We build process tools for silicon wafers and lose time carrying each wafer in and out singly. We need a twin-arm wafer transfer robot with vacuum forks, for clean rooms at normal air pressure.

1. Wafers of 150 to 300 mm. Payload 1.25 kg on each hand. Both hands must serve the same station along one line, so that a finished wafer is swapped for a fresh one in one visit.
2. Carriers hold 25 wafers at 10 mm pitch, the lowest 765 mm above the floor; either hand must reach every slot, with 10 mm of lift for the pick. Our 150 mm cassettes leave 4.09 mm between wafers.
3. Wafer centres up to 620 mm from the turning axis. Turning with a 300 mm wafer on each hand must stay inside a 650 mm circle. At least 300 degrees of rotation.
4. Speeds: lift 500 mm/s, rotation 360 degrees/s, hand 1,100 mm/s. Repeatability: 0.1 mm in reach, 0.05 mm in height, 0.05 degrees in rotation.
5. The body stands in a 400 mm square well, mating plugs not counted. Mass 60 kg at most.
6. It bolts down by four M8 screws from below, on a 250 mm square. The tool's exhaust lies under it.
7. Our control cabinet has four 200 V servo outputs of up to 400 W each, and 24 V. Its cables end in two 24-pin plugs for MS3102 shell 24 receptacles. Vacuum comes at -80 kPa in a 6 mm tube.
8. No air blown towards the wafers, and no loose lines outside the arms. On a stop or power cut the lift must hold and wafers must stay gripped.
9. 120 robots a year, at a factory cost below 15,000 dollars. The maker is a precision machine shop with no budget for moulds or dies, and two fitters for assembly.

## Design

**What the carriers and stations fix**

Twenty-five slots at 10 mm span 240 mm. The pick adds 10 mm. The two forks cannot lie at one height, and I set them 18.5 mm apart, so the lift must cover 268.5 mm. I take 300 mm.

With the lift down and the top plate 570 mm above the floor, the upper fork's pads stand at 745 mm, 20 mm under the lowest wafer. With the lift up, the lower fork's pads reach 1,027 mm, 22 mm above the highest.

The thinnest gap is the 150 mm cassette's 4.09 mm. Fork, pads, sag and teaching error must share it.

**Two hands on one line**

Hands on linear slides would need 494 mm of travel, from the turning position out to 620 mm. That means a slot of that length under the wafers, which is hard to seal. Rotary joints need only ring gaps.

Two arms stacked on one shoulder axis would be neat, but a pair of links is 79 mm deep. To keep the wafer height, the top plate would drop by as much and take the rails with it. The 510 mm rails already hold only the travel, the buffers' squeeze and two 84 mm blocks set 100 mm apart. At 431 mm, two blocks no longer fit.

So two mirrored arms stand side by side on one hub, their shoulders 72 mm either side of the turning axis. The lower hand sits on the middle line. The upper hand hangs over it on a C-shaped bracket, whose inner face is 157 mm from that line. A 300 mm wafer passes inside with 7 mm to spare.

Each link is 179 mm between axes and swings 78 degrees either way. Reach is 2 x 179 x sin 78° = 350 mm, plus 339 mm from wrist to wafer centre: 689 mm. Drawn back 36.5 degrees for turning, the elbows are outermost, at 241 + 52 = 293 mm from the axis.

**Four outputs, so one motor for each arm**

Lift and rotation take two servo outputs, which leaves one per arm. Elbow and wrist must therefore follow the shoulder. A 124-tooth pulley stands still on the hub and drives 62 teeth at the elbow. A 40-tooth pulley fixed to the lower link drives 80 at the wrist. The elbow turns twice as far as the shoulder, backwards, and the wrist as far as the shoulder, so the fork moves straight. This also saves motors, reducers and cables, which serves the cost.

The belts are steel-cord AT3, 10 mm wide, in grooves without play. Each arm has a 100 W motor, a 30:48 belt and a 50:1 hollow strain wave reducer. The motor gives 0.32 x 80 x 0.7 = 18 N m, which the amplifier holds to the reducer's 16. Hand and payload, about 2.5 kg at 5 m/s², need 2.5 x 5 x 0.358 = 4.5 N m. Links and rotor come on top; their inertia is still to be summed against the 11.5 N m left.

**A fork for a 4 mm gap**

The fork is 3 mm thick at its root and 2.4 mm under a 150 mm wafer. With pads 0.3 mm proud that is 2.7 mm, which leaves 1.39 mm in the cassette. I buy it in silicon carbide, with its suction duct inside. Estimated sag is 0.65 mm under the full payload. Aluminium of the same shape would sag about six times as much.

Three pads with 12 mm recesses hold 3 x 113 mm² x 0.08 N/mm² = 27 N, against a payload of 12.3 N.

The pads are turned from static-dissipative PEEK and set in conductive epoxy. PPSU would insulate the wafer from the fork, which is itself static-dissipative. From there the path to earth runs through the arm's bearings, whose grease can interrupt it, so its resistance is to be tested.

**A lift that also moves the air**

A 20 mm ball screw of 10 mm lead runs at 3,000 rpm for 500 mm/s. Its 400 W motor stands beside it on a 1:1 belt, because 135 mm of motor under the screw would take away travel. It gives 1.27 x 2π / 0.01 x 0.9 = 718 N, rated at 710. The moving mass, estimated at 31 kg, and two payloads weigh 330 N.

The carriage hangs 130 mm off its rails, which makes about 40 N m. Both arms out to the front add about as much again. Over blocks 100 mm apart, 80 N m is 800 N shared by two blocks, each rated at 26.5 kN. The upright is a ribbed plate, and two 10 mm cheeks tie it to the base over 255 mm of its depth.

The outer cover rises with the arms over a narrower column, and still overlaps it by 50 mm at the top. As it sinks it displaces 0.097 m² x 0.5 m/s = 49 l/s. A 75 l/s fan blows down through the base into the exhaust, to draw air in at the 0.5 mm joint gaps. Fans are rated in free air, so its flow through the base's slots must be worked out from its pressure curve. Below 49 l/s, the slots or the fan must grow.

**Turning without twisting the lines**

A 200 W motor, a 40:60 belt and a hollow 50:1 reducer turn the hub: 0.64 x 75 x 0.7 = 34 N m, rated at 33. At 360 degrees/s the motor runs at 4,500 rpm, under its limit of 6,000.

Seven lines pass up the reducer's bore inside a still tube. A slip ring would not carry the vacuum. Instead the lines are bonded into an upright band, 1.1 m long, which lies in a flat spiral and winds and unwinds like a clock spring. Nine lines reach the carriage in a hanging loop. In the arms, only a 4 mm vacuum tube runs through the hollow joints.

**Milled, turned and bent at 120 a year**

With no moulds or dies, the frame and links are milled from 6061 aluminium, which also holds the mass down. Cast links would need a pattern for 240 pieces a year and still need machining. Both arms take the same links: each has idler seats on both sides. The pulleys of the reducers and arms are turned and hobbed; those on the motors and the lift screw are stock ones. Covers are bent from 1.52 mm 5052 sheet, their large corners rolled. The spiral's spool and tray, with their stepped cable grips, are printed in nylon. Motors, reducers, rails, screw, bearings, belts and forks are bought.

**Order of work for two fitters**

Upright, rails and screw go on the base first; then the carriage with its rotation drive. Each arm is built on the bench. Both go on the open hub, where the motor belts are fitted and tightened in plain sight, before the drum closes it. Hands, electrics and covers follow.

The arm belts are tightened later through plugged hatches under the links, with the lids on. Three set screws at each wrist level the fork, with the hand in place.

**Check against the brief**

1. Wafer sizes: met, the pads reach 60 mm from the centre, inside a 150 mm wafer's 75, and a 300 mm wafer clears the bracket by 7. Swap: met, both forks work along one line. Payload: met on lift force, 710 N against 330; arm torque open until links and rotor are added; turning under load and grip under acceleration to be tested.
2. Slots: met, 300 mm of lift for 268.5. Cassette gap: met at rest, 2.7 in 4.09 mm; sag to be tested.
3. Reach 689 mm for 620, turning circle 586 mm within 650, rotation 340 degrees for 300: met.
4. Speeds: met by calculation, 500 mm/s, 360 degrees/s and, for the hand's 1,100 mm/s, 1,310 at mid-stroke. Repeatability: to be tested.
5. Well: met; the receptacles reach furthest, 176 mm from the axis against 200. Mass: my aim was 48 kg, and the pieces add up to about 53. Under 60, to be weighed.
6. Mounting: met, M8 threads on the 250 mm square.
7. Cabinet and vacuum: met, four motors of at most 400 W, two receptacles, one 6 mm inlet.
8. Lines inside: met. Clean airflow: not shown before the fan's flow is known, then to be tested. Holding on a stop: missed if the lift's belt breaks, otherwise to be tested. The lift motor's brake must hold 330 x 0.01 / 2π = 0.5 N m, and the vacuum valves are open without current. The robot stores no vacuum, so I must ask the buyer whether the supply outlasts a power cut. If not, each hand's line needs a check valve and a reservoir.
9. Cost: not costed. One motor per arm, shared links and no hard tooling serve it, but parts and labour must be priced against the 15,000 dollars before release. Assembly hours are also still to be set against two fitters and 120 robots a year.

One weak spot remains. The lift's brake acts through the belt, so a broken belt lets the carriage sink onto its buffers with 330 N behind it, which can crush a hand. Before release, the ball screw must get a brake of its own that also closes when the belt breaks in motion. Still to be worked out are how the break is sensed, how far the carriage drops before the brake grips, and which brake fits the 50 mm of screw left free between its support and the lowered nut, within a radius of 28 mm. The model doesn't have this brake.

design.py (build123d, millimetres) builds the pieces and their assembly, and ends with product, the parts list, where each made piece names the folder of its shop programs. Its other words: bodies: what moves as one, the first standing still; joins: how the copies of a body hold; joints: a tree, each at 0 in the pose drawn; stops: copies that meet at the end of a range; couples: gears, screws, belts and cables; cables: drawn only; order: each copy with the way it comes from, and how far; show: about six seconds of the product at work; stands: false if it is held, hung or bolted down; mounted: what a wall, door or bench holds; yearly: how many are made in a year; spec: the ratings, loads, sizes and flows of such a product; drives: what moves each axis; tools: tool points with their payload; unit: two parts of one bought reducer or screw. Part 1 of 4:

FILE: design.py
"""Twin-arm wafer transfer robot with vacuum forks for 150 to 300 mm wafers: lift Z, rotation T and two extensions R1 and R2."""

import math
from contextlib import contextmanager

from build123d import *


def grid(xs, ys):
    return [(x, y) for x in xs for y in ys]


def polar(r, angles, centre=(0, 0)):
    return [(centre[0] + r * math.cos(math.radians(a)), centre[1] + r * math.sin(math.radians(a))) for a in angles]


def circle_of(d, count, start=0, centre=(0, 0)):
    return polar(d / 2, [start + 360 * k / count for k in range(count)], centre)


def pair(size, middle=0):
    return middle - size, middle + size


# ---- Axes and pose
LINK = 179  # between the axes of each link
SHOULDER = 72  # from the T axis to each shoulder
STROKE, OVERRUN = 300, 3  # lift, and the way on to each bumper
SWING = 170  # T, each way
EXTEND = 78  # shoulder angle each way from the folded pose: a reach of 350, a stroke of 700
TURNED, DRAWN_BACK = -6.5, 36.5
REDUCTION = 50  # of each strain wave reducer
WAFER_X = -339  # a wafer's centre, from the line through both wrists
TOP = 570  # floor to the top plate's face, lift down

# ---- Screws and fits
PITCH = {3: 0.5, 4: 0.7, 5: 0.8, 6: 1, 8: 1.25, 10: 1.5}
TAP_DRILL = {3: 2.5, 4: 3.3, 5: 4.2, 6: 5, 8: 6.8, 10: 8.5}
CLEAR = {3: 3.4, 4: 4.5, 5: 5.5, 6: 6.6, 8: 9}
COUNTERBORE = {3: 6.5, 4: 8, 5: 10, 6: 11, 8: 14}
DOWEL_FIT = 0.02  # a dowel's hole is so much under size where it is pressed, over size where it slips
BEARING_GRIP = 0.01  # each bearing seat is so much tight
PILOT, PILOT_PLAY = 2.5, 0.04  # depth of the recess that centres each elbow and wrist; off each spigot
JOINT_GAP = 0.5  # all round each neck where it turns in its cover, so that air is drawn in and little leaves
LEAD_IN = 0.5
CORNER = 5  # inside corners of milled pockets

# ---- Base and column
BASE, BASE_T = 330, 12
JACKS, JACK_L = grid(pair(152), pair(152)), 40  # levelling screws
ANCHORS = grid(pair(125), pair(125))  # four M8 on a 250 square, for screws from below
SKIN_T, SKIN_R = 1.52, 2
COLUMN, COLUMN_CUT, COLUMN_TOP = 157, 39, 535  # inside half width, cut off each corner, height
LAP = 24  # the rear skin inside the front skin
LAP_SCREWS = grid([105], (240, 505))  # y, z
REAR_SCREWS = grid(pair(30), (120, 500))  # x, z
SKIN_BAR = (12.7, 180, 12.7)
SKIN_BAR_SCREWS, SKIN_SCREWS = pair(80), pair(58)
WINDOW = (-20, 98, 180, 104)  # middle y, z, width and height behind the connector plate
WINDOW_SCREWS = grid((-108, -20, 68), pair(60, 98))
CONNECTOR_PLATE, CONNECTOR_PLATE_T = (196, 134), 1.9
MOTOR_SOCKET, SIGNAL_SOCKET, INLET = (-50, 72), (-15, 122), (-88, 104)  # y, z
FAN_AT, FAN, FAN_DEPTH, FAN_HOLES, GUARD_WIRE = (-15, -92), 120, 25, 105, 1.6  # it blows down through the base plate into the tool's exhaust
VENT_W, VENT_PITCH, VENT_LENGTHS = 10, 13, (62, 92, 107, 114)  # from the outermost slot inward

# ---- Outer cover and top plate
COVER, COVER_R, COVER_FOOT = 165, 58, 185  # outside half width, corner radius, lower edge
SEAM, SEAM_GAP, SEAM_SCREW = 58, 0.4, 7  # from the middle of the face; open; from the seam to each screw
SEAM_HEIGHTS = (198, 380, 546)
STRIP_T, STRIP_W, STRIP_FOOT = 3.04, 28, 118  # seam strip, and how far in its foot reaches
TOP_T, TOP_LIP = 10, 3
TOP_RECESS, TOP_RECESS_DEPTH = 186, 4
TOP_SCREWS = (-40, 0, 40)
HANDLE_X, HANDLE_SPAN, HANDLE_H, HANDLE_FOOT = 146, 80, 33, (26, 26, 3)
HANDLE_SCREWS = grid(pair(7), pair(53))

# ---- Lift
UPRIGHT_W, UPRIGHT_TOP, UPRIGHT_WEB, UPRIGHT_RIB, UPRIGHT_CHANNEL = 180, 530, 10, 27, 96
UPRIGHT_FOOT_SCREWS = grid((-80, -57, 57, 80), [COLUMN - 13])
UPRIGHT_DOWELS = grid(pair(30), [COLUMN - UPRIGHT_WEB / 2])
CHEEK_X, CHEEK_T = 120, 10  # a gusset on each side, outside the carriage, ties the upright to the whole depth of the base plate
CHEEK_OUTLINE = [(143, BASE_T), (143, 500), (104, 500), (0, 45, 30), (-112, 40), (-112, BASE_T)]  # y, z
CHEEK_WINDOW, CHEEK_SCREWS = [(32, 70), (98, 70), (98, 360)], (-100, -40, 30, 100, 137.5)
SPACER_Y, SPACER_Z, SPACER, SPACER_SCREWS = 136.5, (60, 270, 478), (13, 40), pair(12)  # blocks between cheek and upright
RAIL_X, RAIL_L, RAIL_FOOT, RAIL_PITCH, RAIL_LIP = 68, 510, 16, 60, 3
RAIL_W, RAIL_H, RAIL_WAIST, RAIL_SINK = 23, 22, 16.6, 9  # size 25 profile rail
BLOCK_H, BLOCK_W, BLOCK_L, BLOCK_STEEL, BLOCK_GAP, BLOCK_HOLES = 40, 48, 84, 58, 5.5, 35
BLOCK_Z = (70, 170)  # the blocks stay on the rails, and all else clears, until the bumpers are squeezed by 10
RAIL_Y = COLUMN - UPRIGHT_RIB
RAIL_HOLES = [RAIL_FOOT + RAIL_L / 2 + RAIL_PITCH * k for k in range(-4, 5)]
SUPPORT_Z, SUPPORT_L, SUPPORT_H = 56, 27, 28  # BK15 support unit: underside, length, centre height
SUPPORT_SCREWS = grid(pair(27), pair(7.5, SUPPORT_Z + SUPPORT_L / 2))
SCREW_Y, SCREW_D, SCREW_LEAD, JOURNAL = COLUMN - UPRIGHT_WEB - SUPPORT_H, 20, 10, 15
NUT_D, NUT_L, NUT_FLANGE, NUT_FLATS, NUT_FLANGE_T = 36, 51, 58, 44, 10
NUT_HOLES = polar(23.5, (0, 45, 135, 180, 225, 315))
NUT_Z, NUT_BLOCK_W, NUT_BLOCK_H = 162, 84, 40
NUT_BLOCK_SCREWS = grid(pair(34), pair(12, NUT_Z + NUT_BLOCK_H / 2))
HEAD_T, HEAD_BEARING = 12, (15, 32, 9)  # 6002
HEAD_BORE = HEAD_BEARING[1] + DOWEL_FIT  # the bearing floats in it as the upright warms
HEAD_SCREWS = grid(pair(80), [COLUMN - 13])
BUMPER_D, BUMPER_H = 20, 25
LOW_BUMPERS, HIGH_BUMPERS = grid(pair(101), [80]), grid(pair(31), [SCREW_Y])
LIFT_CENTRES, LIFT_BELT_Z, STANDOFF = 90, 25, 35
MOTOR_PLATE, MOTOR_PLATE_SLOTS = (100, 66, 6), grid(pair(42), pair(22))

# ---- Carriage and T axis
BACK_Y, BACK_T, BACK_FOOT, BACK_TOP = RAIL_Y - BLOCK_H, 12, BASE_T + BUMPER_H + OVERRUN, 215
WALL_X, WALL_T = 100, 10
BACK_SCREWS, BACK_DOWELS = (62, 105, 140, 200), (75, 170)
DECK_Z, DECK_T = 396, 20
DECK_SCREWS, DECK_DOWELS = (-48, -8, 32, 72), (-28, 52)
WALL_OUTLINE = [(BACK_Y, BACK_FOOT), (BACK_Y, 440), (55, 500), (55, TOP - TOP_T), (-55, TOP - TOP_T), (-55, 440), (-82, 360), (-82, 260), (60, BACK_FOOT)]
WALL_WINDOWS = [[(-30, 420), (62, 420), (30, 480), (30, 532), (-30, 532)], [(-45, 258), (54, 105), (54, 258)], [(24, 282), (66, 282), (66, 356), (24, 356)]]
FLAG_Z, FLAG_SCREWS, FLAG = 120, (68, 82), (61, 14, 1.9)
LIMIT_Y, LIMIT_SCREWS, SENSING = 113, (-10, -2), 7.5  # a limit sensor's spot lies so far above its middle
LIMIT_Z = pair((STROKE + OVERRUN + FLAG[1]) / 2, FLAG_Z + STROKE / 2 - SENSING)  # each trips half way from the stroke's end to the bumper
T_CENTRES = 119.6  # for a belt of 390
T_STOP_R, T_STOP_PIN, T_STOP_OUT, T_STOP_SLEEVE = 68, (8, 30), 16, (7.7, 12)  # two pins meet at 171.6 degrees, on a sleeve
DRUM_D, DRUM_BORE, DRUM_PCD, DRUM_FLOOR_T = 172, 156, 164, 12
DRUM_LOW_SCREWS = circle_of(DRUM_PCD, 6)
DRUM_TOP_SCREWS = polar(DRUM_PCD / 2, [a + b for a in (90, 270) for b in (-32, -20, 20, 32)])
DRUM_DOWELS = circle_of(DRUM_PCD, 2)
DRUM_WINDOW = (80, 90, 10)  # one on each side, for the R motors' plugs and slots
T_LINER, T_LINER_Z = (27, 23), (333, 433)  # outside and bore; it stands still on its bracket
LINER_POSTS, LINER_BRACKET_T, LINER_SCREW_Z = grid(pair(52), [38]), 10, 6
TRAY_Z, TRAY_T, TRAY_D, TRAY_SCREWS = 440, 2.5, (90, 153.6), circle_of(120, 3, 30)  # the cables' spiral lies on it
SPOOL_D, SPOOL_WALL, SPOOL_WINDOW, SPIRAL_H = 70, 3, (0, 68), 31  # the window's angles
SPIRAL_R, SPIRAL_START, SPIRAL_TURNS = (37.5, 72.7), 90, 3.25  # 1.1 m of lines, bonded edge to edge into one upright band between the grips; T winds and unwinds it by half a turn
GRIP_L = 8

# Hollow strain wave reducers, heights from the flange's seat
T_GEAR = dict(size=25, flange=115, flange_t=9, pcd=102, screw=4, body=90, depth=27.5, face=21, length=55.5, bore=29, shaft=35, out_d=76, out_pcd=57, in_d=42, in_pcd=35.5)
R_GEAR = dict(size=17, flange=84, flange_t=7, pcd=74, screw=3, body=64, depth=28.5, face=20, length=56.5, bore=19, shaft=24, out_d=54, out_pcd=40, in_d=32, in_pcd=25.5)
GEAR_PILOT = 0.7  # an output stands 1 proud of its housing: 0.3 stays as running clearance; its own chamfer leads it in, and countersunk screws clock it
DRUM_Z = DECK_Z + T_GEAR["face"] - GEAR_PILOT + DRUM_FLOOR_T

# Servo motors with the usual 60 and 40 mm flanges
LIFT_MOTOR = dict(side=60, length=135, spigot=50, pcd=70, screw=5, shaft=14, out=30, key=5)
T_MOTOR = dict(LIFT_MOTOR, length=92)
R_MOTOR = dict(side=40, length=85, spigot=30, pcd=46, screw=4, shaft=8, out=25, key=3)
MOTOR_FLANGE_T = 6

# Steel-cord AT belts: pitch, pitch line above the pulley's tips, back, tooth depth, width of the tooth's tip, belt width;
# and of their stock pulleys: length of the hub, thickness of the flanges, width between them
AT3 = dict(pitch=3, line=0.205, back=0.6, depth=1.1, tip=1.5, width=10, hub=7.5, flange=1.2, face=11.3)
AT5 = dict(pitch=5, line=0.61, back=0.9, depth=1.2, tip=2.5, width=16, hub=8, flange=1.5, face=17)
FLANK = 25  # of an AT tooth
LIFT_TEETH, T_TEETH, R_TEETH = 24, (40, 60), (30, 48)
SHOULDER_TEETH, ELBOW_TEETH, POST_TEETH, WRIST_TEETH = 124, 62, 40, 80  # 2:1 and 1:2 keep the fork straight

# ---- Hub; from here through the hands, heights count from the top plate's face
HUB_R, HUB_LOBE, HUB_FOOT, HUB_TOP = 86, 46, 2, 38
HUB_SPLIT, HUB_CEILING, HUB_ROOM, HUB_LOBE_ROOM, HUB_PCD = 7, 32, 77, 41.5, 75
HUB_SCREWS = [p for k in (-1, 1) for p in polar(40.5, (k * 35, k * 90, k * 145), (0, k * SHOULDER))]
STOP_R, STOP_PIN, STOP_SLEEVE, HUB_RIB, HUB_RIB_Z = 52, (8, 20), (7.7, 12, 7), 16, 25
R_MOTOR_X, R_PLATE, R_PLATE_SLOT, R_PLATE_RELIEF = 42.4, (78, 42, 7), 31, 48  # for a belt of 285
R_BELT_Z, LINER, LINER_FLANGE = 17, (17, 14), (30, 1)

# ---- Links
LOWER_R, LOWER_Z, UPPER_R, UPPER_Z, LID_T = (70, 52), (40, 82), (51, 46), (84, 119), 3
FLOOR_T, SEAT_T, RIM = 5, 7, 2  # a floor; the same round a joint's seat
GEAR_SEAT, BRIDGE_T = 52, 5.2
LEDGE = GEAR_SEAT + R_GEAR["face"] - GEAR_PILOT
LOWER_ROOM, UPPER_WALL, UPPER_LEDGE = (61, 48), 3.5, 106
BRIDGE_POSTS = grid([74], pair(22))
BRIDGE_SCREWS = polar(65, (-145, -110, -75, 75, 110, 145)) + BRIDGE_POSTS
LOWER_LID_SCREWS = polar(64.5, pair(128)) + grid([90], pair(54)) + grid([213], pair(28))  # from below; each swings clear of the hub
UPPER_LID_SCREWS = grid([100], pair(41)) + grid([135], pair(40))  # from below
LID_BOSS, LID_SCREW_SINK = 6.6, 3.5
IDLER_EAR, IDLER_FOOT, HATCH, HATCH_RECESS = 14, 1, 30, (35.5, 2)  # each idler hangs from an ear, over a plugged hatch
LOWER_BELT_Z, UPPER_BELT_Z = 60.5, 102.5
LOWER_IDLER, UPPER_IDLER, IDLER_THROW, IDLER_BEARING = (110, 35), (75, 22.5), 2.5, (12, 21, 5)  # for belts of 645 and 543, with their tolerance and their stretch when tight; 6801
ELBOW_BEARING, ELBOW_SPACER, ELBOW_NECK, ELBOW_PCD, ELBOW_FOOT, ELBOW_FOOT_PCD, POST_PCD = (30, 42, 7), 16.5, 55, 48.5, 50, 41, 22  # 6806
WRIST_BEARING, WRIST_SPACER, WRIST_NECK, WRIST_PCD, WRIST_FOOT, WRIST_FOOT_PCD = (20, 32, 7), 9.5, 52, 42, 44, 33  # 6804
TUBE_D, TUBE_SLOT = 4, 7
UNION_Z, UNION_L = 62, 28  # a rotary union in each elbow post
ELBOW_SEAT, WRIST_SEAT = 56, 99  # underside of the lower bearing
ELBOW_TOP = ELBOW_SEAT + 2 * ELBOW_BEARING[2] + ELBOW_SPACER
WRIST_TOP = WRIST_SEAT + 2 * WRIST_BEARING[2] + WRIST_SPACER
POST_PULLEY_Z, POST_PULLEY_W, FLANGE_D, FLANGE_T = 97, 11, 43, 1.21
RIM_TOP, BELT_FLANGE_D, FLANGE_SPIGOT = 5.5, 64, 1.3  # a pulley's teeth end so far above its belt's middle

# ---- Hands; x counts backward from the line through both wrists
WRIST_R, WRIST_Z = 33, (120, 135, 138)  # underside, rim, lid
WRIST_ROOM = 50
WRIST_JACKS = circle_of(WRIST_PCD, 3, 30)  # set screws that level each fork
WRIST_LID_SCREWS = [(-28, -42), (14, -42)]
HAND_W, HAND_NOSE, HAND_LID_T = 58, -165, 2.5
LOWER_TAIL, UPPER_TAIL, HAND_TOP = 15, -53, 184
BRACKET_FRONT, BRACKET_IN, BRACKET_OUT = -109, 157, 171  # a 300 mm wafer passes inside it
BRACKET_X, BRACKET_Y = (BRACKET_FRONT + UPPER_TAIL) / 2, (BRACKET_IN + BRACKET_OUT) / 2
BRACKET_SCREWS, FOOT_DOWELS, UPPER_HAND_DOWELS = (grid(pair(reach, BRACKET_X), [BRACKET_Y]) for reach in (21, 14, 10))
LOWER_HAND_SCREWS, LOWER_HAND_DOWELS = grid((-29, 8), pair(15)), [(-29, 24), (8, 0)]
LOWER_HAND_LID_SCREWS = grid([-90], pair(24))
UPPER_HAND_LID_SCREWS = [(-61, -20)] + grid(pair(20, BRACKET_X), [140])
FOOT_LID_SCREWS = [(-44, 118), (-22, 122), (26, 60)]
FORK_T, FORK_Z = 3, (153.5, 172)
FORK_ROOT, FORK_STEM = -135, 42
FORK_OUTLINE = [(FORK_ROOT, FORK_STEM / 2, 4), (-230, FORK_STEM / 2, 90), (-304, 51, 60), (-379, 55, 8), (-379, 37, 8), (-302, 32, 30)]  # x, y, corner radius
FORK_SCREWS, FORK_DOWELS, PORT = grid((-159, -141), pair(14)), grid([-150], pair(14)), (-156, 0)
PADS, PAD_D, PAD_T, PAD_PROUD = [(-287, 0)] + grid([-365], pair(45.5)), 15, 1.2, 0.3
BLADE_X, BLADE_T = -255, 2.4  # thinner under the wafer: 2.7 with its pads, for the 4.09 between wafers in a 150 mm cassette (SEMI E1)
DUCT_FORK, DUCT_KNEE = (-252, 0), (-310, 41.5)  # where the suction duct divides and bends
DUCT_W, DUCT_H = 3.4, 1
SEAL, SEAL_SEAT, NIPPLE_X, PASSAGE = (4, 1.5), (7.2, 1.18), -145, 4  # O-ring and its seat; passage from the fork's seat

# ---- Electrics
PANEL_X, PANEL_T, PANEL_Y, PANEL_TOP, PANEL_FOOT = 60, 3.04, (-152, 6), 305, 32
PANEL_SCREWS = grid([80], (-135, -75, -15))  # from below, into clinch nuts in the panel's foot
BOARD, BOARD_AT, BOARD_LIFT = (90, 60, 1.6), (-103, 60), 8
BOARD_HOLES = grid(pair(40), pair(25))
BOARD_PLUGS = {"valve 1": (-28, 23), "sensor 1": (-16, 23), "valve 2": (-2, 23), "sensor 2": (10, 23), "fan": (26, 23), "controller": (-18, -23), "low limit": (9, -23), "high limit": (25, -23)}
VACUUM_Y, VALVE_Z, GAUGE_Z, FILTER_Z, EAR = (-128, -92), 152, 215, 270, 14
LOOP_Y, LOOP_PITCH, COMB_Z, COMB = -36.5, 7, 290, (85, 14, 10)
LOOP_CABLES = (4, 4, 5, 5, 5, 4, 4, 4, 3)  # two vacuum tubes, three motor cables, three encoder cables, protective earth
BUNDLE = dict(zip((8, 0, 1, 6, 7, 3, 4), [*polar(7, (20, 320, 260, 80, 140)), (0, 0), *polar(7, [200])]))  # where those of the turret lie in the T liner; the spiral stacks them in this order
CABLE_GRIP = 0.4  # combs, spool and tray squeeze each jacket so much
EARTH_STUD, PLATE_STUD, WALL_STUDS, HUB_STUD, BRANCH_PORT = (106, -80), (-92, 60), [(-8.5, 335), (8, 345)], (0, 11), 4.7
COMB_SCREWS = grid(pair(37.5, LOOP_Y), [COMB_Z])

UP, DOWN, RIGHT, LEFT, BACK, FRONT = (0, 0, 1), (0, 0, -1), (1, 0, 0), (-1, 0, 0), (0, 1, 0), (0, -1, 0)
INTO = (Align.CENTER, Align.CENTER, Align.MAX)
ONTO = (Align.CENTER, Align.CENTER, Align.MIN)


# ======== Features

def level(z):
    return Plane.XY.offset(z)


def spots(points, z=None, way=UP):
    """Places on a face that looks the given way."""
    return [Plane((*p, z) if z is not None else p, z_dir=way).location for p in points]


def drill(places, d, depth):
    with Locations(*places):
        Cylinder(d / 2, depth, align=INTO, mode=Mode.SUBTRACT)


def tap(places, size, depth, blind=True):
    drill(places, size, depth)
    if blind:
        drill(places, TAP_DRILL[size], depth + 2 * PITCH[size])


def counterbore(places, size, depth, sink):
    drill(places, CLEAR[size], depth)
    drill(places, COUNTERBORE[size], sink)


def countersink(places, size, depth):
    """For an ISO 10642 head, 2.24 x the thread."""
    drill(places, CLEAR[size], depth)
    with Locations(*places):
        Cone(size / 2, 1.12 * size, 0.62 * size, align=INTO, mode=Mode.SUBTRACT)


def seat(places, d, depth):
    """A bore with its lead-in."""
    drill(places, d, depth)
    with Locations(*places):
        Cone(d / 2, d / 2 + LEAD_IN, LEAD_IN, align=INTO, mode=Mode.SUBTRACT)


def boss(places, d, height):
    with Locations(*places):
        Cylinder(d / 2, height, align=ONTO)


def cut(sketch, low, high):
    extrude(level(low) * sketch, high - low, dir=UP, mode=Mode.SUBTRACT)


def pad(sketch, low, high):
    extrude(level(low) * sketch, high - low, dir=UP)


def box(x0, x1, y0, y1, r=0):
    with BuildSketch() as sketch:
        with Locations(((x0 + x1) / 2, (y0 + y1) / 2)):
            RectangleRounded(abs(x1 - x0), abs(y1 - y0), r) if r else Rectangle(abs(x1 - x0), abs(y1 - y0))
    return sketch.sketch


def slab(width, height, r=0):
    return box(*pair(width / 2), *pair(height / 2), r)


def discs(points, d):
    with BuildSketch() as sketch:
        with Locations(*points):
            Circle(d / 2)
    return sketch.sketch


def outline(corners, r=0):
    """A polygon; a corner is (x, y), rounded by r, or (x, y, its own radius)."""
    with BuildSketch() as sketch:
        with BuildLine():
            Polyline(*[c[:2] for c in corners], close=True)
        make_face()
        for x, y, *own in corners:
            if radius := own[0] if own else r:
                fillet(sketch.vertices().sort_by_distance((x, y, 0))[0], radius)
    return sketch.sketch


def eased(shape, r=CORNER):
    """The outline of a pocket, with its sharp corners rounded for the cutter."""
    face = shape.faces()[0]
    sharp = []
    for vertex in face.vertices():
        at = Vector(vertex)
        ways = [e.tangent_at(t) for e in face.edges() for t in (0, 1) if (e.position_at(t) - at).length < 1e-4]
        if len(ways) == 2 and abs(ways[0].dot(ways[1])) < 0.9999:
            sharp.append(vertex)
    return Sketch() + face.fillet_2d(r, sharp)


def headings(wheels):
    """A taut line runs anticlockwise round wheels (x, y, r; r < 0 bears on its back): its heading as it leaves each."""
    return [math.atan2(b[1] - a[1], b[0] - a[0]) - math.asin((b[2] - a[2]) / math.dist(a[:2], b[:2])) for a, b in zip(wheels, wheels[1:] + wheels[:1])]


def rim_point(wheel, heading, out=0):
    return wheel[0] + (wheel[2] + out) * math.sin(heading), wheel[1] - (wheel[2] + out) * math.cos(heading)


def wrap_angle(wheel, arrive, leave):
    return (leave - arrive) % math.tau - (math.tau if wheel[2] < 0 else 0)


def wrapped(wheels, out=0):
    """What that line encloses, moved outward by out."""
    ways = headings(wheels)
    with BuildSketch() as sketch:
        with BuildLine():
            for k, wheel in enumerate(wheels):
                arrive, leave = ways[k - 1], ways[k]
                ThreePointArc(*[rim_point(wheel, arrive + t * wrap_angle(wheel, arrive, leave), out) for t in (0, 0.5, 1)])
                Line(rim_point(wheel, leave, out), rim_point(wheels[(k + 1) % len(wheels)], leave, out))
        make_face()
    return sketch.sketch


def stroke(points, width):
    """A round-ended band along the points."""
    return Sketch() + [wrapped([(*a, width / 2), (*b, width / 2)]) for a, b in zip(points, points[1:])]


def section(corners):
    """Half the section of a turned piece: corners are (diameter, z) or (diameter, z, chamfer)."""
    points = []
    for k, (d, z, *edge) in enumerate(corners):
        here = Vector(d / 2, z)
        near = [Vector(c[0] / 2, c[1]) for c in (corners[k - 1], corners[(k + 1) % len(corners)])]
        points += [here + (n - here).normalized() * edge[0] for n in near] if edge else [here]
    return Plane.XZ * outline([(p.X, p.Y) for p in points])


def ring_section(bore, d, low, high, edge=0.3):
    return [(bore, low, edge), (d, low, edge), (d, high, edge), (bore, high, edge)]


def bent(corners, t, r):
    """The section of a bent sheet, from the corners of its middle line and the inside radius."""
    with BuildSketch() as sketch:
        with BuildLine() as middle:
            FilletPolyline(*corners, radius=r + t / 2)
        trace(middle.line, line_width=t)
    return sketch.sketch


def pitch_radius(teeth, belt=AT3):
    return teeth * belt["pitch"] / math.tau


def tip_diameter(teeth, belt=AT3):
    return round(2 * (pitch_radius(teeth, belt) - belt["line"]), 2)


def hub_to_belt(belt=AT3):
    return belt["hub"] + belt["flange"] + belt["face"] / 2


def belt_tooth(belt=AT3):
    """Its corners, along the pitch line and out from it."""
    tip, root = belt["tip"] / 2, belt["tip"] / 2 + belt["depth"] * math.tan(math.radians(FLANK))
    top, bottom = -belt["line"], -belt["line"] - belt["depth"]
    return [(-root, top), (-tip, bottom), (tip, bottom), (root, top)]


def grooves(teeth, belt=AT3):
    """What the hob takes from a pulley's rim; one groove lies on x. The belt's teeth fill the grooves without play, and the tips between them are fully round."""
    pitch, flank, (_, _, (tip, bottom), (root, top)) = belt["pitch"], math.radians(FLANK), belt_tooth(belt)
    r = (pitch / 2 - root) / math.tan(math.pi / 4 - flank / 2)
    side, low = pitch / 2 - r * math.cos(flank), top - r * (1 - math.sin(flank))
    corners = [(-side, low), (-tip, bottom), (tip, bottom), (side, low), (pitch / 2, top - 0.02), (pitch - side, low)]
    edges = []
    for k in range(teeth):
        points = [polar(pitch_radius(teeth, belt) + out, [360 * (k + along / pitch) / teeth])[0] for along, out in corners]
        edges += [Edge.make_line(a, b) for a, b in zip(points[:3], points[1:])] + [Edge.make_three_point_arc(*points[3:])]
    return Face(Wire.make_circle(pitch_radius(teeth, belt) + 1), [Wire(edges)])


def belt_round(wheels, belt=AT3):
    """A toothed belt. A pulley is (x, y, teeth, angle of a groove); an idler on the belt's back is (x, y, 0, its radius)."""
    rims = [(x, y, pitch_radius(teeth, belt) if teeth else -more - belt["back"]) for x, y, teeth, more in wheels]
    ways, runs, meshed, length = headings(rims), [], [], 0
    for k, (rim, (_, _, teeth, phase)) in enumerate(zip(rims, wheels)):
        wrap = wrap_angle(rim, ways[k - 1], ways[k]) * rim[2]
        if teeth:
            first = (math.radians(phase + 90) - ways[k - 1]) * rim[2] % belt["pitch"]
            meshed += [length + first + n * belt["pitch"] for n in range(int((wrap - first) / belt["pitch"]) + 1)]
        span = math.dist(rim_point(rim, ways[k]), rim_point(rims[(k + 1) % len(rims)], ways[k]))
        runs.append((length, wrap, rim, ways[k - 1]))
        length += wrap + span

    def point(s, out):
        start, wrap, rim, arrive = [run for run in runs if run[0] <= s % length][-1]
        round_it = min(s % length - start, wrap)
        heading, beyond = arrive + round_it / rim[2], s % length - start - round_it
        x, y = rim_point(rim, heading, out)
        return x + beyond * math.cos(heading), y + beyond * math.sin(heading)

    teeth_at = []
    for a, b in zip(meshed, meshed[1:] + [meshed[0] + length]):
        count = round((b - a) / belt["pitch"])
        teeth_at += [a + (b - a) * n / count for n in range(count)]
    inside = Wire.make_polygon([point(s + along, out) for s in teeth_at for along, out in belt_tooth(belt)])
    with BuildPart() as part:
        pad(Face(wrapped(rims, belt["back"]).face().outer_wire(), [inside]), *pair(belt["width"] / 2))
    return part.part


def turned(corners):
    with BuildPart() as part:
        revolve(section(corners), Axis.Z)
    return part.part


# ======== Base and column

LIFT_MOTOR_Y = SCREW_Y - LIFT_CENTRES
LIFT_POSTS = [(x, y + LIFT_MOTOR_Y) for x, y in MOTOR_PLATE_SLOTS]
SKIN_BAR_X = COLUMN - SKIN_BAR[0] / 2
SKIN_SCREW_Z = BASE_T + SKIN_BAR[2] / 2
CLINCH_HOLE = 4.2  # for a self-clinching M3 nut
CHEEK_FOOT_SCREWS = grid(pair(CHEEK_X + CHEEK_T / 2), CHEEK_SCREWS)


def square_of(side, centre=(0, 0)):
    return grid(pair(side / 2, centre[0]), pair(side / 2, centre[1]))


def make_base_plate():
    with BuildPart() as part:
        pad(slab(BASE, BASE, 5), 0, BASE_T)
        tap(spots(JACKS, BASE_T), 10, BASE_T, blind=False)
        tap(spots(ANCHORS, BASE_T), 8, BASE_T, blind=False)
        cut(box(*pair(27), SCREW_Y - 44, SCREW_Y + 27, 12), BASE_T - 4, BASE_T)  # a new belt passes under the screw's pulley
        counterbore(spots(UPRIGHT_FOOT_SCREWS, 0, DOWN), 8, BASE_T, 8.2)
        counterbore(spots(CHEEK_FOOT_SCREWS, 0, DOWN), 5, BASE_T, 5.2)
        drill(spots(UPRIGHT_DOWELS, BASE_T), 5 - DOWEL_FIT, BASE_T)
        tap(spots(LOW_BUMPERS, BASE_T), 6, BASE_T, blind=False)
        counterbore(spots(PANEL_SCREWS, 0, DOWN), 3, BASE_T, 3.2)
        tap(spots(LIFT_POSTS, BASE_T), 5, BASE_T, blind=False)
        tap(spots(grid(pair(SKIN_BAR_X), SKIN_BAR_SCREWS) + square_of(FAN_HOLES, FAN_AT) + [EARTH_STUD], BASE_T), 4, BASE_T, blind=False)
        with BuildSketch():  # the fan's vents
            for k, length in enumerate(VENT_LENGTHS):
                with Locations(*grid(pair(VENT_PITCH * (len(VENT_LENGTHS) - k - 0.5), FAN_AT[0]), FAN_AT[1:])):
                    SlotOverall(length, VENT_W, rotation=90)
        extrude(amount=BASE_T, mode=Mode.SUBTRACT)
    return part.part


def make_skin_bar():
    width, length, height = SKIN_BAR
    with BuildPart() as part:
        pad(slab(width, length), 0, height)
        drill(spots(grid([0], SKIN_BAR_SCREWS), height), CLEAR[4], height)
        tap(spots(grid([width / 2], SKIN_SCREWS), height / 2, RIGHT), 4, width, blind=False)
    return part.part


SKIN_MIDDLE, SKIN_FLAT = COLUMN + SKIN_T / 2, COLUMN - COLUMN_CUT
FRONT_SKIN = [(-SKIN_MIDDLE, SKIN_FLAT), (-SKIN_MIDDLE, -SKIN_FLAT), (-SKIN_FLAT, -SKIN_MIDDLE), (SKIN_FLAT, -SKIN_MIDDLE), (SKIN_MIDDLE, -SKIN_FLAT), (SKIN_MIDDLE, SKIN_FLAT)]
LAP_MIDDLE = SKIN_MIDDLE - SKIN_T
REAR_SKIN = [(LAP_MIDDLE, SKIN_FLAT - LAP), (LAP_MIDDLE, SKIN_FLAT + SKIN_T), (SKIN_FLAT, SKIN_MIDDLE), (-SKIN_FLAT, SKIN_MIDDLE), (-LAP_MIDDLE, SKIN_FLAT + SKIN_T), (-LAP_MIDDLE, SKIN_FLAT - LAP)]


def on_side(points, x):
    """Places (y, z) on the face at x that looks away from the middle."""
    return spots([(x, y, z) for y, z in points], way=RIGHT if x > 0 else LEFT)


def make_front_skin():
    outside = COLUMN + SKIN_T
    y, z, width, height = WINDOW
    with BuildPart() as part:
        pad(bent(FRONT_SKIN, SKIN_T, SKIN_R), BASE_T, COLUMN_TOP)
        for x in pair(outside):
            drill(on_side(LAP_SCREWS, x), CLEAR[3], SKIN_T)
            drill(on_side(grid(SKIN_SCREWS, [SKIN_SCREW_Z]), x), CLEAR[4], SKIN_T)
        extrude(Plane.YZ.offset(COLUMN) * box(*pair(width / 2, y), *pair(height / 2, z), 5), SKIN_T, mode=Mode.SUBTRACT)
        drill(on_side(WINDOW_SCREWS, outside), CLINCH_HOLE, SKIN_T)
    return part.part


def make_rear_skin():
    with BuildPart() as part:
        pad(bent(REAR_SKIN, SKIN_T, SKIN_R), BASE_T, COLUMN_TOP)
        for x in pair(COLUMN):
            drill(on_side(LAP_SCREWS, x), CLINCH_HOLE, SKIN_T)
        drill(spots([(x, COLUMN + SKIN_T, z) for x, z in REAR_SCREWS], way=BACK), CLEAR[4], SKIN_T)
    return part.part


SOCKET_FLANGE, SOCKET_SHELL, SOCKET_HOLES = 44.5, 38.1, 34.9  # MS3102 box receptacle, shell size 24


def make_connector_plate():
    """Lies flat; its x and y are the robot's y and z."""
    t = CONNECTOR_PLATE_T
    with BuildPart() as part:
        pad(Pos(*WINDOW[:2]) * slab(*CONNECTOR_PLATE, 4), 0, t)
        drill(spots(WINDOW_SCREWS, t), CLEAR[3], t)
        for socket in (MOTOR_SOCKET, SIGNAL_SOCKET):
            drill(spots([socket], t), SOCKET_SHELL + 0.5, t)
            drill(spots(square_of(SOCKET_HOLES, socket), t), CLEAR[3], t)
        drill(spots([INLET], t), 14.3, t)
        drill(spots([PLATE_STUD], t), CLEAR[4], t)
    return part.part


# ======== Lift

TIE_SCREWS = [(SPACER_Y, z + dz) for z in SPACER_Z for dz in SPACER_SCREWS]


def make_upright():
    """Lies on its back; its y is the robot's z."""
    half, lip = UPRIGHT_W / 2, RAIL_X + RAIL_W / 2
    with BuildPart() as part:
        pad(box(-half, half, BASE_T, UPRIGHT_TOP), 0, UPRIGHT_RIB)
        pad(box(lip, half, BASE_T, UPRIGHT_TOP), UPRIGHT_RIB, UPRIGHT_RIB + RAIL_LIP)  # shoulder for the master rail
        cut(box(*pair(UPRIGHT_CHANNEL / 2), BASE_T, UPRIGHT_TOP), UPRIGHT_WEB, UPRIGHT_RIB)
        tap(spots(grid(pair(RAIL_X), RAIL_HOLES), UPRIGHT_RIB), 6, 14)
        tap(spots(SUPPORT_SCREWS, UPRIGHT_WEB), 6, UPRIGHT_WEB, blind=False)
        tap(spots(REAR_SCREWS, UPRIGHT_WEB), 4, UPRIGHT_WEB, blind=False)
        tap(spots([(x, BASE_T, COLUMN - y) for x, y in UPRIGHT_FOOT_SCREWS], way=FRONT), 8, 18)
        tap(spots([(x, UPRIGHT_TOP, COLUMN - y) for x, y in HEAD_SCREWS], way=BACK), 6, 14)
        for end, way in ((BASE_T, FRONT), (UPRIGHT_TOP, BACK)):
            drill(spots([(x, end, COLUMN - y) for x, y in UPRIGHT_DOWELS], way=way), 5 + DOWEL_FIT, 10)
        for x, way in ((-half, LEFT), (half, RIGHT)):
            tap(spots([(x, z, COLUMN - y) for y, z in TIE_SCREWS], way=way), 5, 12)
    return part.part


def make_cheek():
    """Lies flat; its x and y are the robot's y and z. The right one carries the limit sensors."""
    with BuildPart() as part:
        pad(outline(CHEEK_OUTLINE, 2), 0, CHEEK_T)
        cut(outline(CHEEK_WINDOW, 10), 0, CHEEK_T)
        cut(stroke(grid([max(ANCHORS)[1]], (0, BASE_T + 6)), 12), 0, CHEEK_T)  # over an anchor screw's end
        drill(spots(TIE_SCREWS, CHEEK_T), CLEAR[5], CHEEK_T)
        tap(spots([(LIMIT_Y, z + dz) for z in LIMIT_Z for dz in LIMIT_SCREWS], CHEEK_T), 3, CHEEK_T, blind=False)
        tap(spots(grid(CHEEK_SCREWS, [BASE_T]), CHEEK_T / 2, FRONT), 5, 13)
    return part.part


def make_cheek_spacer():
    """Its z is the robot's x."""
    reach = CHEEK_X - UPRIGHT_W / 2
    with BuildPart() as part:
        pad(slab(*SPACER, 1), 0, reach)
        drill(spots(grid([0], SPACER_SCREWS), reach), CLEAR[5], reach)
    return part.part


def make_head_plate():
    half = UPRIGHT_W / 2
    with BuildPart() as part:
        pad(outline([(-half, COLUMN), (-half, RAIL_Y), (-44, 98), (44, 98), (half, RAIL_Y), (half, COLUMN)], 4), 0, HEAD_T)
        seat(spots([(0, SCREW_Y)], HEAD_T), HEAD_BORE, HEAD_T)
        counterbore(spots(HEAD_SCREWS, HEAD_T), 6, HEAD_T, 6)
        drill(spots(UPRIGHT_DOWELS, HEAD_T), 5 - DOWEL_FIT, HEAD_T)
        tap(spots(HIGH_BUMPERS, HEAD_T), 6, HEAD_T, blind=False)
    return part.part


def make_nut_block():
    """Stands on the ball nut's flange, round the screw."""
    front = BACK_Y - SCREW_Y
    with BuildPart() as part:
        pad(box(*pair(NUT_BLOCK_W / 2), front, 25, 2), 0, NUT_BLOCK_H)
        seat(spots([(0, 0)], 0, DOWN), NUT_D, NUT_BLOCK_H)
        tap(spots(NUT_HOLES, 0, DOWN), 6, 12)
        tap(spots([(x, front, z - NUT_Z) for x, z in NUT_BLOCK_SCREWS], way=FRONT), 6, 15)
    return part.part


def motor_holes(motor):
    return circle_of(motor["pcd"], 4, 45) if motor["side"] > 40 else circle_of(motor["pcd"], 2, 45)


def make_motor_plate():
    """For a 60 mm flange; the slots tighten the belt."""
    width, length, t = MOTOR_PLATE
    with BuildPart() as part:
        pad(slab(width, length, 4), 0, t)
        seat(spots([(0, 0)], t), LIFT_MOTOR["spigot"], t)
        tap(spots(motor_holes(LIFT_MOTOR), t), 5, t, blind=False)
        with BuildSketch():
            with Locations(*MOTOR_PLATE_SLOTS):
                SlotCenterToCenter(4, CLEAR[5], rotation=90)
        extrude(amount=t, mode=Mode.SUBTRACT)
    return part.part


BLOCK_SCREWS = [p for block in grid(pair(RAIL_X), BLOCK_Z) for p in square_of(BLOCK_HOLES, block)]


def make_back_plate():
    """Lies on its back; its y is the robot's z."""
    with BuildPart() as part:
        pad(box(*pair(WALL_X), BACK_FOOT, BACK_TOP), 0, BACK_T)
        cut(box(-32, 32, 72, 150, 12), 0, BACK_T)
        cut(box(-28, 28, 0, 54, 8), 0, BACK_T)  # over the lift belt
        drill(spots(BLOCK_SCREWS + NUT_BLOCK_SCREWS, BACK_T), CLEAR[6], BACK_T)
        for x, way in ((-WALL_X, LEFT), (WALL_X, RIGHT)):
            tap(spots(grid([x], BACK_SCREWS), BACK_T / 2, way), 5, 10)
            drill(spots(grid([x], BACK_DOWELS), BACK_T / 2, way), 5 - DOWEL_FIT, 9)
    return part.part


WALL_SCREWS = grid([BACK_Y - BACK_T / 2], BACK_SCREWS) + grid(DECK_SCREWS, [DECK_Z - DECK_T / 2])
WALL_DOWELS = grid([BACK_Y - BACK_T / 2], BACK_DOWELS) + grid(DECK_DOWELS, [DECK_Z - DECK_T / 2])


def make_side_wall():
    """Lies flat; its x and y are the robot's y and z."""
    with BuildPart() as part:
        pad(outline(WALL_OUTLINE, 8), 0, WALL_T)
        for window in WALL_WINDOWS:
            cut(outline(window, 10), 0, WALL_T)
        drill(spots(WALL_SCREWS, WALL_T), CLEAR[5], WALL_T)
        drill(spots(WALL_DOWELS, WALL_T), 5 + DOWEL_FIT, WALL_T)
        tap(spots(COMB_SCREWS + grid(FLAG_SCREWS, [FLAG_Z]), WALL_T), 3, WALL_T, blind=False)
        tap(spots(WALL_STUDS, WALL_T), 4, WALL_T, blind=False)
        tap(spots(grid(TOP_SCREWS, [TOP - TOP_T]), WALL_T / 2, BACK), 5, 12)
    return part.part


def make_limit_flag():
    """Its slots set where the sensors trip."""
    length, height, t = FLAG
    with BuildPart() as part:
        pad(box(FLAG_SCREWS[0] - 7, FLAG_SCREWS[0] - 7 + length, *pair(height / 2), 2), 0, t)
        with BuildSketch():
            with Locations(*grid(FLAG_SCREWS, [0])):
                SlotCenterToCenter(4, CLEAR[3], rotation=90)
        extrude(amount=t, mode=Mode.SUBTRACT)
    return part.part


# ======== T axis

T_MOTOR_POSTS = [(x, y - T_CENTRES) for x, y in MOTOR_PLATE_SLOTS]


def make_deck():
    """The T reducer's seat is z = 0."""
    half = [(WALL_X, BACK_Y, 3), (WALL_X, -62, 3), (52, -88, 20), (52, -152, 4), (32.5, -152, 2), (32.5, -86, CORNER)]
    with BuildPart() as part:
        pad(outline(half + [(-x, y, r) for x, y, r in half[::-1]]), -DECK_T, 0)
        seat(spots([(0, 0)], 0), T_GEAR["body"], DECK_T)
        tap(spots(circle_of(T_GEAR["pcd"], 12, 15), 0), 4, 10)
        drill(spots(circle_of(DRUM_PCD, len(DRUM_LOW_SCREWS), TURNED), 0), 11, DECK_T)  # a driver reaches the drum's screws
        tap(spots(T_MOTOR_POSTS + LINER_POSTS, 0), 5, DECK_T, blind=False)
        seat(spots([(0, T_STOP_R)], 0), T_STOP_PIN[0] - DOWEL_FIT, DECK_T)
        for x, way in ((-WALL_X, LEFT), (WALL_X, RIGHT)):
            tap(spots(grid([x], DECK_SCREWS), -DECK_T / 2, way), 5, 9.3)
            drill(spots(grid([x], DECK_DOWELS), -DECK_T / 2, way), 5 - DOWEL_FIT, 9)
    return part.part


def input_pulley_section(gear, teeth, web, cup):
    """The reducer's input end lies on z = 0, in the cup."""
    tip = tip_diameter(teeth)
    return [(gear["bore"], -web, 0.3), (tip, -web), (tip, cup, 0.3), (gear["in_d"], cup, LEAD_IN), (gear["in_d"], 0), (gear["bore"], 0, 0.3)]


T_PULLEY_WEB, R_PULLEY_WEB = 16, 6
T_PULLEY = input_pulley_section(T_GEAR, T_TEETH[1], T_PULLEY_WEB, 3)
R_PULLEY = input_pulley_section(R_GEAR, R_TEETH[1], R_PULLEY_WEB, 6)


def input_pulley(corners, gear, teeth):
    low, high = corners[1][1], corners[2][1]
    with BuildPart() as part:
        revolve(section(corners), Axis.Z)
        cut(grooves(teeth), low, high)
        drill(spots(circle_of(gear["in_pcd"], 6), 0), CLEAR[3], -low)
    return part.part


def make_t_pulley():
    return input_pulley(T_PULLEY, T_GEAR, T_TEETH[1])


DRUM_FLOOR = [(T_GEAR["shaft"] + 3, GEAR_PILOT, 0.3), (T_GEAR["out_d"], GEAR_PILOT), (T_GEAR["out_d"], 0), (DRUM_D, 0, LEAD_IN), (DRUM_D, DRUM_FLOOR_T, 0.3), (DRUM_BORE - PILOT_PLAY, DRUM_FLOOR_T),
              (DRUM_BORE - PILOT_PLAY, DRUM_FLOOR_T + 2, LEAD_IN), (T_GEAR["out_d"], DRUM_FLOOR_T + 2, 0.3), (T_GEAR["out_d"], DRUM_FLOOR_T), (T_GEAR["shaft"] + 3, DRUM_FLOOR_T, 0.3)]


def make_drum_floor():
    top = DRUM_FLOOR_T + 2
    with BuildPart() as part:
        revolve(section(DRUM_FLOOR), Axis.Z)
        countersink(spots(circle_of(T_GEAR["out_pcd"], 12), DRUM_FLOOR_T), 4, DRUM_FLOOR_T)
        drill(spots(DRUM_LOW_SCREWS, top), CLEAR[4], top)
        drill(spots([(0, -T_STOP_R)], top), T_STOP_PIN[0] - DOWEL_FIT, top)
        tap(spots(TRAY_SCREWS, top), 5, top, blind=False)
    return part.part


DRUM_H = TOP + HUB_FOOT - DRUM_Z
DRUM_SEAT = 3  # for the floor's spigot
DRUM = [(DRUM_BORE, 0, LEAD_IN), (DRUM_D, 0, LEAD_IN), (DRUM_D, DRUM_H, LEAD_IN), (DRUM_BORE - 1, DRUM_H, LEAD_IN), (DRUM_BORE - 1, DRUM_SEAT), (DRUM_BORE, DRUM_SEAT)]


def make_drum():
    with BuildPart() as part:
        revolve(section(DRUM), Axis.Z)
        extrude(Plane.XZ * Pos(0, DRUM_H / 2) * slab(*DRUM_WINDOW), DRUM_D, both=True, mode=Mode.SUBTRACT)
        tap(spots(DRUM_LOW_SCREWS, 0, DOWN), 4, 11)
        tap(spots(DRUM_TOP_SCREWS, DRUM_H), 4, 9)
        drill(spots(DRUM_DOWELS, DRUM_H), 4 - DOWEL_FIT, 7)
    return part.part


T_LINER_SECTION = ring_section(T_LINER[1], T_LINER[0] - PILOT_PLAY, *T_LINER_Z, 0.4)
LINER_BRACKET_Z = DECK_Z - DECK_T - STANDOFF - LINER_BRACKET_T


def make_t_liner():
    """Keeps the cables off the reducer's spinning bore, and carries the spool."""
    return turned(T_LINER_SECTION)


def make_liner_bracket():
    """Hangs under the T pulley on two pillars."""
    t, r = LINER_BRACKET_T, 20
    with BuildPart() as part:
        pad(wrapped([(0, 0, r), *[(x, y, 7) for x, y in LINER_POSTS[::-1]]]), 0, t)
        drill(spots([(0, 0)], t), T_LINER[1] + 1, t)
        seat(spots([(0, 0)], t), T_LINER[0], LINER_BRACKET_Z + t - T_LINER_Z[0])
        drill(spots(LINER_POSTS, t), CLEAR[5], t)
        tap(spots([(0, -r)], LINER_SCREW_Z, FRONT), 4, r - T_LINER[1] / 2, blind=False)
    return part.part


def stack_height(k):
    """Of a line's middle in the spiral."""
    order = list(BUNDLE)
    return TRAY_Z + sum(LOOP_CABLES[n] for n in order[:order.index(k)]) + LOOP_CABLES[k] / 2


def grip_slit(turn, r):
    """Open upward and stepped: it squeezes each line of the stack as the spiral passes at that angle and radius."""
    for k in BUNDLE:
        d = LOOP_CABLES[k]
        cut(Rot(0, 0, turn) * box(*pair((d - CABLE_GRIP) / 2, r), *pair(GRIP_L / 2)), stack_height(k) - d / 2, TRAY_Z + SPIRAL_H)


def make_cable_spool():
    """Stands still in the drum; the lines leave it by the window, and its grip holds the spiral's inner end."""
    (outside, bore), end, top = T_LINER, T_LINER_Z[1], TRAY_Z + SPIRAL_H
    neck, flange, inside = outside + 2 * SPOOL_WALL, TRAY_D[0] - 2, SPOOL_D - 2 * SPOOL_WALL
    with BuildPart() as part:
        revolve(section([(outside + 0.2, end - 13, 0.5), (neck, end - 13), (neck, end), (46, TRAY_Z - TRAY_T), (flange, TRAY_Z - TRAY_T), (flange, TRAY_Z), (SPOOL_D, TRAY_Z), (SPOOL_D, top), (inside, top),
                         (inside, TRAY_Z), (40, TRAY_Z), (bore, end + 1.5), (bore, end), (outside + 0.2, end)]), Axis.Z)
        cut(outline([(0, 0), *polar(SPOOL_D, SPOOL_WINDOW)]), TRAY_Z, top)
        pad(Rot(0, 0, SPIRAL_START) * box(inside / 2 + 1, SPIRAL_R[0] + 5, *pair(GRIP_L / 2), 1), TRAY_Z, top)
        grip_slit(SPIRAL_START, SPIRAL_R[0])
    return part.part


SPIRAL_END = SPIRAL_START + 360 * SPIRAL_TURNS


def make_cable_tray():
    """Turns with the drum; its grip holds the spiral's outer end."""
    (bore, d), foot, under = TRAY_D, DRUM_Z + 2, TRAY_Z - TRAY_T
    with BuildPart() as part:
        revolve(section([(bore, under), (d - 2 * TRAY_T, under), (d - 2 * TRAY_T, foot), (d, foot), (d, TRAY_Z), (bore, TRAY_Z, 0.5)]), Axis.Z)
        boss(spots(TRAY_SCREWS, foot), 14, under - foot)
        countersink(spots(TRAY_SCREWS, TRAY_Z), 5, TRAY_Z - foot)
        pad(Rot(0, 0, SPIRAL_END) * box(SPIRAL_R[1] - 6, d, *pair(GRIP_L / 2), 1) & discs([(0, 0)], d), TRAY_Z, TRAY_Z + SPIRAL_H)
        grip_slit(SPIRAL_END, SPIRAL_R[1])
    return part.part


# ======== Top plate and outer cover

STRIP_OUT = COVER - SKIN_T
STRIP_SCREWS = grid([STRIP_FOOT + 8], pair(SEAM_SCREW, SEAM))


def both_ways(points):
    return list(points) + [(-x, -y) for x, y in points]


def make_top_plate():
    """Its face is z = 0."""
    with BuildPart() as part:
        pad(slab(2 * COVER, 2 * COVER, COVER_R), -TOP_LIP, 0)
        chamfer(part.edges().group_by(Axis.Z)[-1], 1)
        pad(slab(2 * STRIP_OUT - 0.2, 2 * STRIP_OUT - 0.2, COVER_R - SKIN_T), -TOP_T, -TOP_LIP)
        drill(spots([(0, 0)], 0), DRUM_D + 2 * JOINT_GAP, TOP_T)
        drill(spots([(0, 0)], 0), TOP_RECESS, TOP_RECESS_DEPTH)
        countersink(spots(grid(pair(WALL_X + WALL_T / 2), TOP_SCREWS), 0), 5, TOP_T)
        tap(spots(both_ways([(HANDLE_X + x, y) for x, y in HANDLE_SCREWS]), 0), 4, TOP_T, blind=False)
        tap(spots(both_ways(STRIP_SCREWS), -TOP_T, DOWN), 4, 6)
    return part.part


STRIP_MIDDLE, STRIP_TOP = STRIP_OUT - STRIP_T / 2, TOP - TOP_T - STRIP_T / 2
STRIP = [(STRIP_MIDDLE, COVER_FOOT + 3), (STRIP_MIDDLE, STRIP_TOP), (STRIP_FOOT, STRIP_TOP)]


def make_seam_strip():
    """Hangs from the top plate behind a seam of the cover, and carries both halves."""
    with BuildPart() as part:
        extrude(Plane.XZ.offset(-SEAM) * bent(STRIP, STRIP_T, STRIP_T), STRIP_W / 2, both=True)
        drill(spots(STRIP_SCREWS, TOP - TOP_T), CLEAR[4], STRIP_T)
        tap(on_side(grid(pair(SEAM_SCREW, SEAM), SEAM_HEIGHTS), STRIP_OUT), 3, STRIP_T, blind=False)
    return part.part


COVER_MIDDLE = COVER - SKIN_T / 2
COVER_HALF = [(-COVER_MIDDLE, -SEAM - SEAM_GAP / 2), (-COVER_MIDDLE, -COVER_MIDDLE), (COVER_MIDDLE, -COVER_MIDDLE), (COVER_MIDDLE, SEAM - SEAM_GAP / 2)]
COVER_TOP = TOP - TOP_LIP - 0.2


def make_cover_half():
    with BuildPart() as part:
        pad(bent(COVER_HALF, SKIN_T, COVER_R - SKIN_T), COVER_FOOT, COVER_TOP)
        for side in (-1, 1):
            drill(on_side(grid([side * SEAM - SEAM_SCREW], SEAM_HEIGHTS), side * COVER), CLEAR[3], SKIN_T)
    return part.part


# ======== Hub

SHOULDERS = [(0, -SHOULDER), (0, SHOULDER)]
PULLEY_SCREWS = circle_of(HUB_PCD, 6)
STOP_PINS = grid([0], pair(SHOULDER - STOP_R))
R_BELT_ANGLE = math.degrees(math.atan2(SHOULDER, R_MOTOR_X))
R_PLATE_SCREWS = both_ways(polar(R_PLATE_SLOT, (R_BELT_ANGLE, R_BELT_ANGLE + 180), (R_MOTOR_X, 0)))


def hub_outline(middle, lobe):
    return wrapped([(0, 0, middle), (0, SHOULDER, lobe), (0, 0, middle), (0, -SHOULDER, lobe)])

def make_hub():
    """The R motors' plates hang from its four bosses, so that both belts are fitted and tightened in the open."""
    with BuildPart() as part:
        pad(hub_outline(HUB_R, HUB_LOBE), HUB_SPLIT, HUB_TOP)
        chamfer(part.edges().group_by(Axis.Z)[-1], 0.8)
        cut(eased(hub_outline(HUB_ROOM, HUB_LOBE_ROOM) - discs(HUB_SCREWS, 10)), HUB_SPLIT, HUB_CEILING)
        boss(spots(R_PLATE_SCREWS, HUB_SPLIT), 10, HUB_CEILING - HUB_SPLIT)
        pad(stroke(STOP_PINS, HUB_RIB), HUB_RIB_Z, HUB_CEILING)
        seat(spots(SHOULDERS, HUB_TOP), R_GEAR["body"], HUB_TOP - HUB_CEILING)  # the reducer's body is the pilot
        drill(spots([(x, y + at) for x, y in PULLEY_SCREWS for _, at in SHOULDERS], HUB_TOP), CLEAR[4], HUB_TOP - HUB_CEILING)
        drill(spots(STOP_PINS, HUB_TOP), STOP_PIN[0] - DOWEL_FIT, HUB_TOP - HUB_RIB_Z)
        tap(spots(HUB_SCREWS, HUB_SPLIT, DOWN), 4, 9)
        tap(spots(R_PLATE_SCREWS, HUB_SPLIT, DOWN), 4, 10)
        tap(spots([HUB_STUD], HUB_RIB_Z, DOWN), 4, 8)
        drill(spots(DRUM_DOWELS, HUB_SPLIT, DOWN), 4 + DOWEL_FIT, 7)
    return part.part


def make_hub_floor():
    t = HUB_SPLIT - HUB_FOOT
    with BuildPart() as part:
        pad(hub_outline(HUB_R, HUB_LOBE), HUB_FOOT, HUB_SPLIT)
        drill(spots([(0, 0)], HUB_SPLIT), 2 * HUB_ROOM, t)  # it passes over both motors
        countersink(spots(HUB_SCREWS, HUB_FOOT, DOWN), 4, t)
        drill(spots(DRUM_TOP_SCREWS, HUB_SPLIT), CLEAR[4], t)
        drill(spots(DRUM_DOWELS, HUB_SPLIT), 4 + DOWEL_FIT, t)
    return part.part


R_PLATE_H = R_PLATE[2] + HUB_SPLIT - HUB_FOOT


def make_r_motor_plate():
    """For a 40 mm flange, on z = 0; its ends reach up to the hub's bosses, and their slots tighten the belt."""
    length, width, t = R_PLATE
    with BuildPart() as part:
        with BuildSketch():
            SlotOverall(length, width)
            with GridLocations(2 * R_PLATE_SLOT, 1, 2, 1):
                SlotCenterToCenter(3, CLEAR[4], mode=Mode.SUBTRACT)
        extrude(amount=R_PLATE_H)
        cut(slab(R_PLATE_RELIEF, length), t, R_PLATE_H)
        seat(spots([(0, 0)], 0, DOWN), R_MOTOR["spigot"], t)
        tap(spots([(-x, y) for x, y in motor_holes(R_MOTOR)], t), 4, t, blind=False)
    return part.part


def make_r_pulley():
    return input_pulley(R_PULLEY, R_GEAR, R_TEETH[1])


# ======== Arms

SHOULDER_TIP, SHOULDER_RIM = tip_diameter(SHOULDER_TEETH), (LOWER_Z[0] + SEAT_T + 1, LOWER_BELT_Z + RIM_TOP)
SHOULDER_PULLEY = [(R_GEAR["body"], HUB_TOP, 0.3), (R_GEAR["flange"], HUB_TOP, 0.3), (R_GEAR["flange"], SHOULDER_RIM[0]),
                   (SHOULDER_TIP, SHOULDER_RIM[0]), (SHOULDER_TIP, SHOULDER_RIM[1], 0.3), (104, SHOULDER_RIM[1], LEAD_IN), (104, GEAR_SEAT), (R_GEAR["body"], GEAR_SEAT, LEAD_IN)]
R_FLANGE_SCREWS = circle_of(R_GEAR["pcd"], 12, 15)


def make_shoulder_pulley():
    """Stands still on the hub, inside the lower link, and carries the reducer."""
    with BuildPart() as part:
        revolve(section(SHOULDER_PULLEY), Axis.Z)
        cut(grooves(SHOULDER_TEETH), *SHOULDER_RIM)
        tap(spots(R_FLANGE_SCREWS, GEAR_SEAT), 3, 8)
        tap(spots(PULLEY_SCREWS, GEAR_SEAT), 4, GEAR_SEAT - HUB_TOP, blind=False)
    return part.part


def link_outline(radii, out=0):
    return wrapped([(0, 0, radii[0]), (LINK, 0, radii[1])], out)


def idler_pivots(idler):
    """One on each side, so that both arms take the same link."""
    return grid([idler[0] + IDLER_THROW], pair(idler[1]))


def idler_ears(idler):
    return [stroke([(x, y), (x, math.copysign(LOWER_R[0], y))], IDLER_EAR) for x, y in idler_pivots(idler)]


def idler_hatches(idler, low, rim, belt_z):
    """From below, a key and a socket reach each idler through its hatch, with the lids on."""
    ear, below = belt_z + IDLER_BEARING[2] + IDLER_FOOT, spots(idler_pivots(idler), low, DOWN)
    drill(below, HATCH, ear - low)
    drill(below, *HATCH_RECESS)
    tap(spots(idler_pivots(idler), rim), 4, rim - ear, blind=False)


def stop_groove():
    """Its ends meet the sleeve on the hub's pin 2 degrees past the range, short of the straight pose."""
    half = EXTEND + 1.5
    with BuildSketch() as sketch:
        with BuildLine() as arc:
            CenterArc((0, 0), STOP_R, 180 - half, 2 * half)
        SlotArc(arc.wire(), STOP_SLEEVE[1] + 1)
    return sketch.sketch


ELBOW_FOOT_SCREWS, WRIST_FOOT_SCREWS = circle_of(ELBOW_FOOT_PCD, 4, 45), circle_of(WRIST_FOOT_PCD, 4, 45)
ELBOW_SCREWS, POST_SCREWS, WRIST_SCREWS = circle_of(ELBOW_PCD, 6, 30), circle_of(POST_PCD, 4, 45), circle_of(WRIST_PCD, 6)


def at_far_end(points):
    return [(LINK + x, y) for x, y in points]


def make_lower_link():
    low, rim = LOWER_Z[0], LOWER_Z[1] - LID_T
    floor, ears = low + FLOOR_T, idler_ears(LOWER_IDLER)
    room = eased(link_outline(LOWER_ROOM) - discs(LOWER_LID_SCREWS[2:], 11) - ears)
    with BuildPart() as part:
        pad(link_outline(LOWER_R), low, rim)
        cut(eased(link_outline(LOWER_R, -RIM) - ears), LEDGE, rim)
        cut(room, low + SEAT_T, LEDGE)
        cut(eased(room & box(10, 2 * LINK, *pair(LOWER_R[0]))), floor, low + SEAT_T)
        boss(spots(BRIDGE_POSTS, floor), 12, LEDGE - floor)
        drill(spots([(0, 0)], low + SEAT_T), R_GEAR["flange"] + 2 * JOINT_GAP, SEAT_T)
        drill(spots([(LINK, 0)], floor), ELBOW_FOOT, 1)
        cut(stop_groove(), low, HUB_TOP + STOP_SLEEVE[2] + 0.5)
        idler_hatches(LOWER_IDLER, low, rim, LOWER_BELT_Z)
        tap(spots(BRIDGE_SCREWS, LEDGE), 3, 7)
        countersink(spots(at_far_end(ELBOW_FOOT_SCREWS), low, DOWN), 4, FLOOR_T)
        counterbore(spots(LOWER_LID_SCREWS, low, DOWN), 3, LEDGE - low, LID_SCREW_SINK)
    return part.part


TUBE_BED = LEDGE + BRIDGE_T - TUBE_D / 2
LINER_SEAT = TUBE_BED - LINER_FLANGE[1]
R_LINER_SECTION = [(LINER[1], HUB_SPLIT + 1, 0.4), (LINER[0], HUB_SPLIT + 1, 0.4), (LINER[0], LINER_SEAT), (LINER_FLANGE[0] - 2 * PILOT_PLAY, LINER_SEAT, 0.2),
                   (LINER_FLANGE[0] - 2 * PILOT_PLAY, TUBE_BED, 0.2), (LINER[1], TUBE_BED, 0.8)]
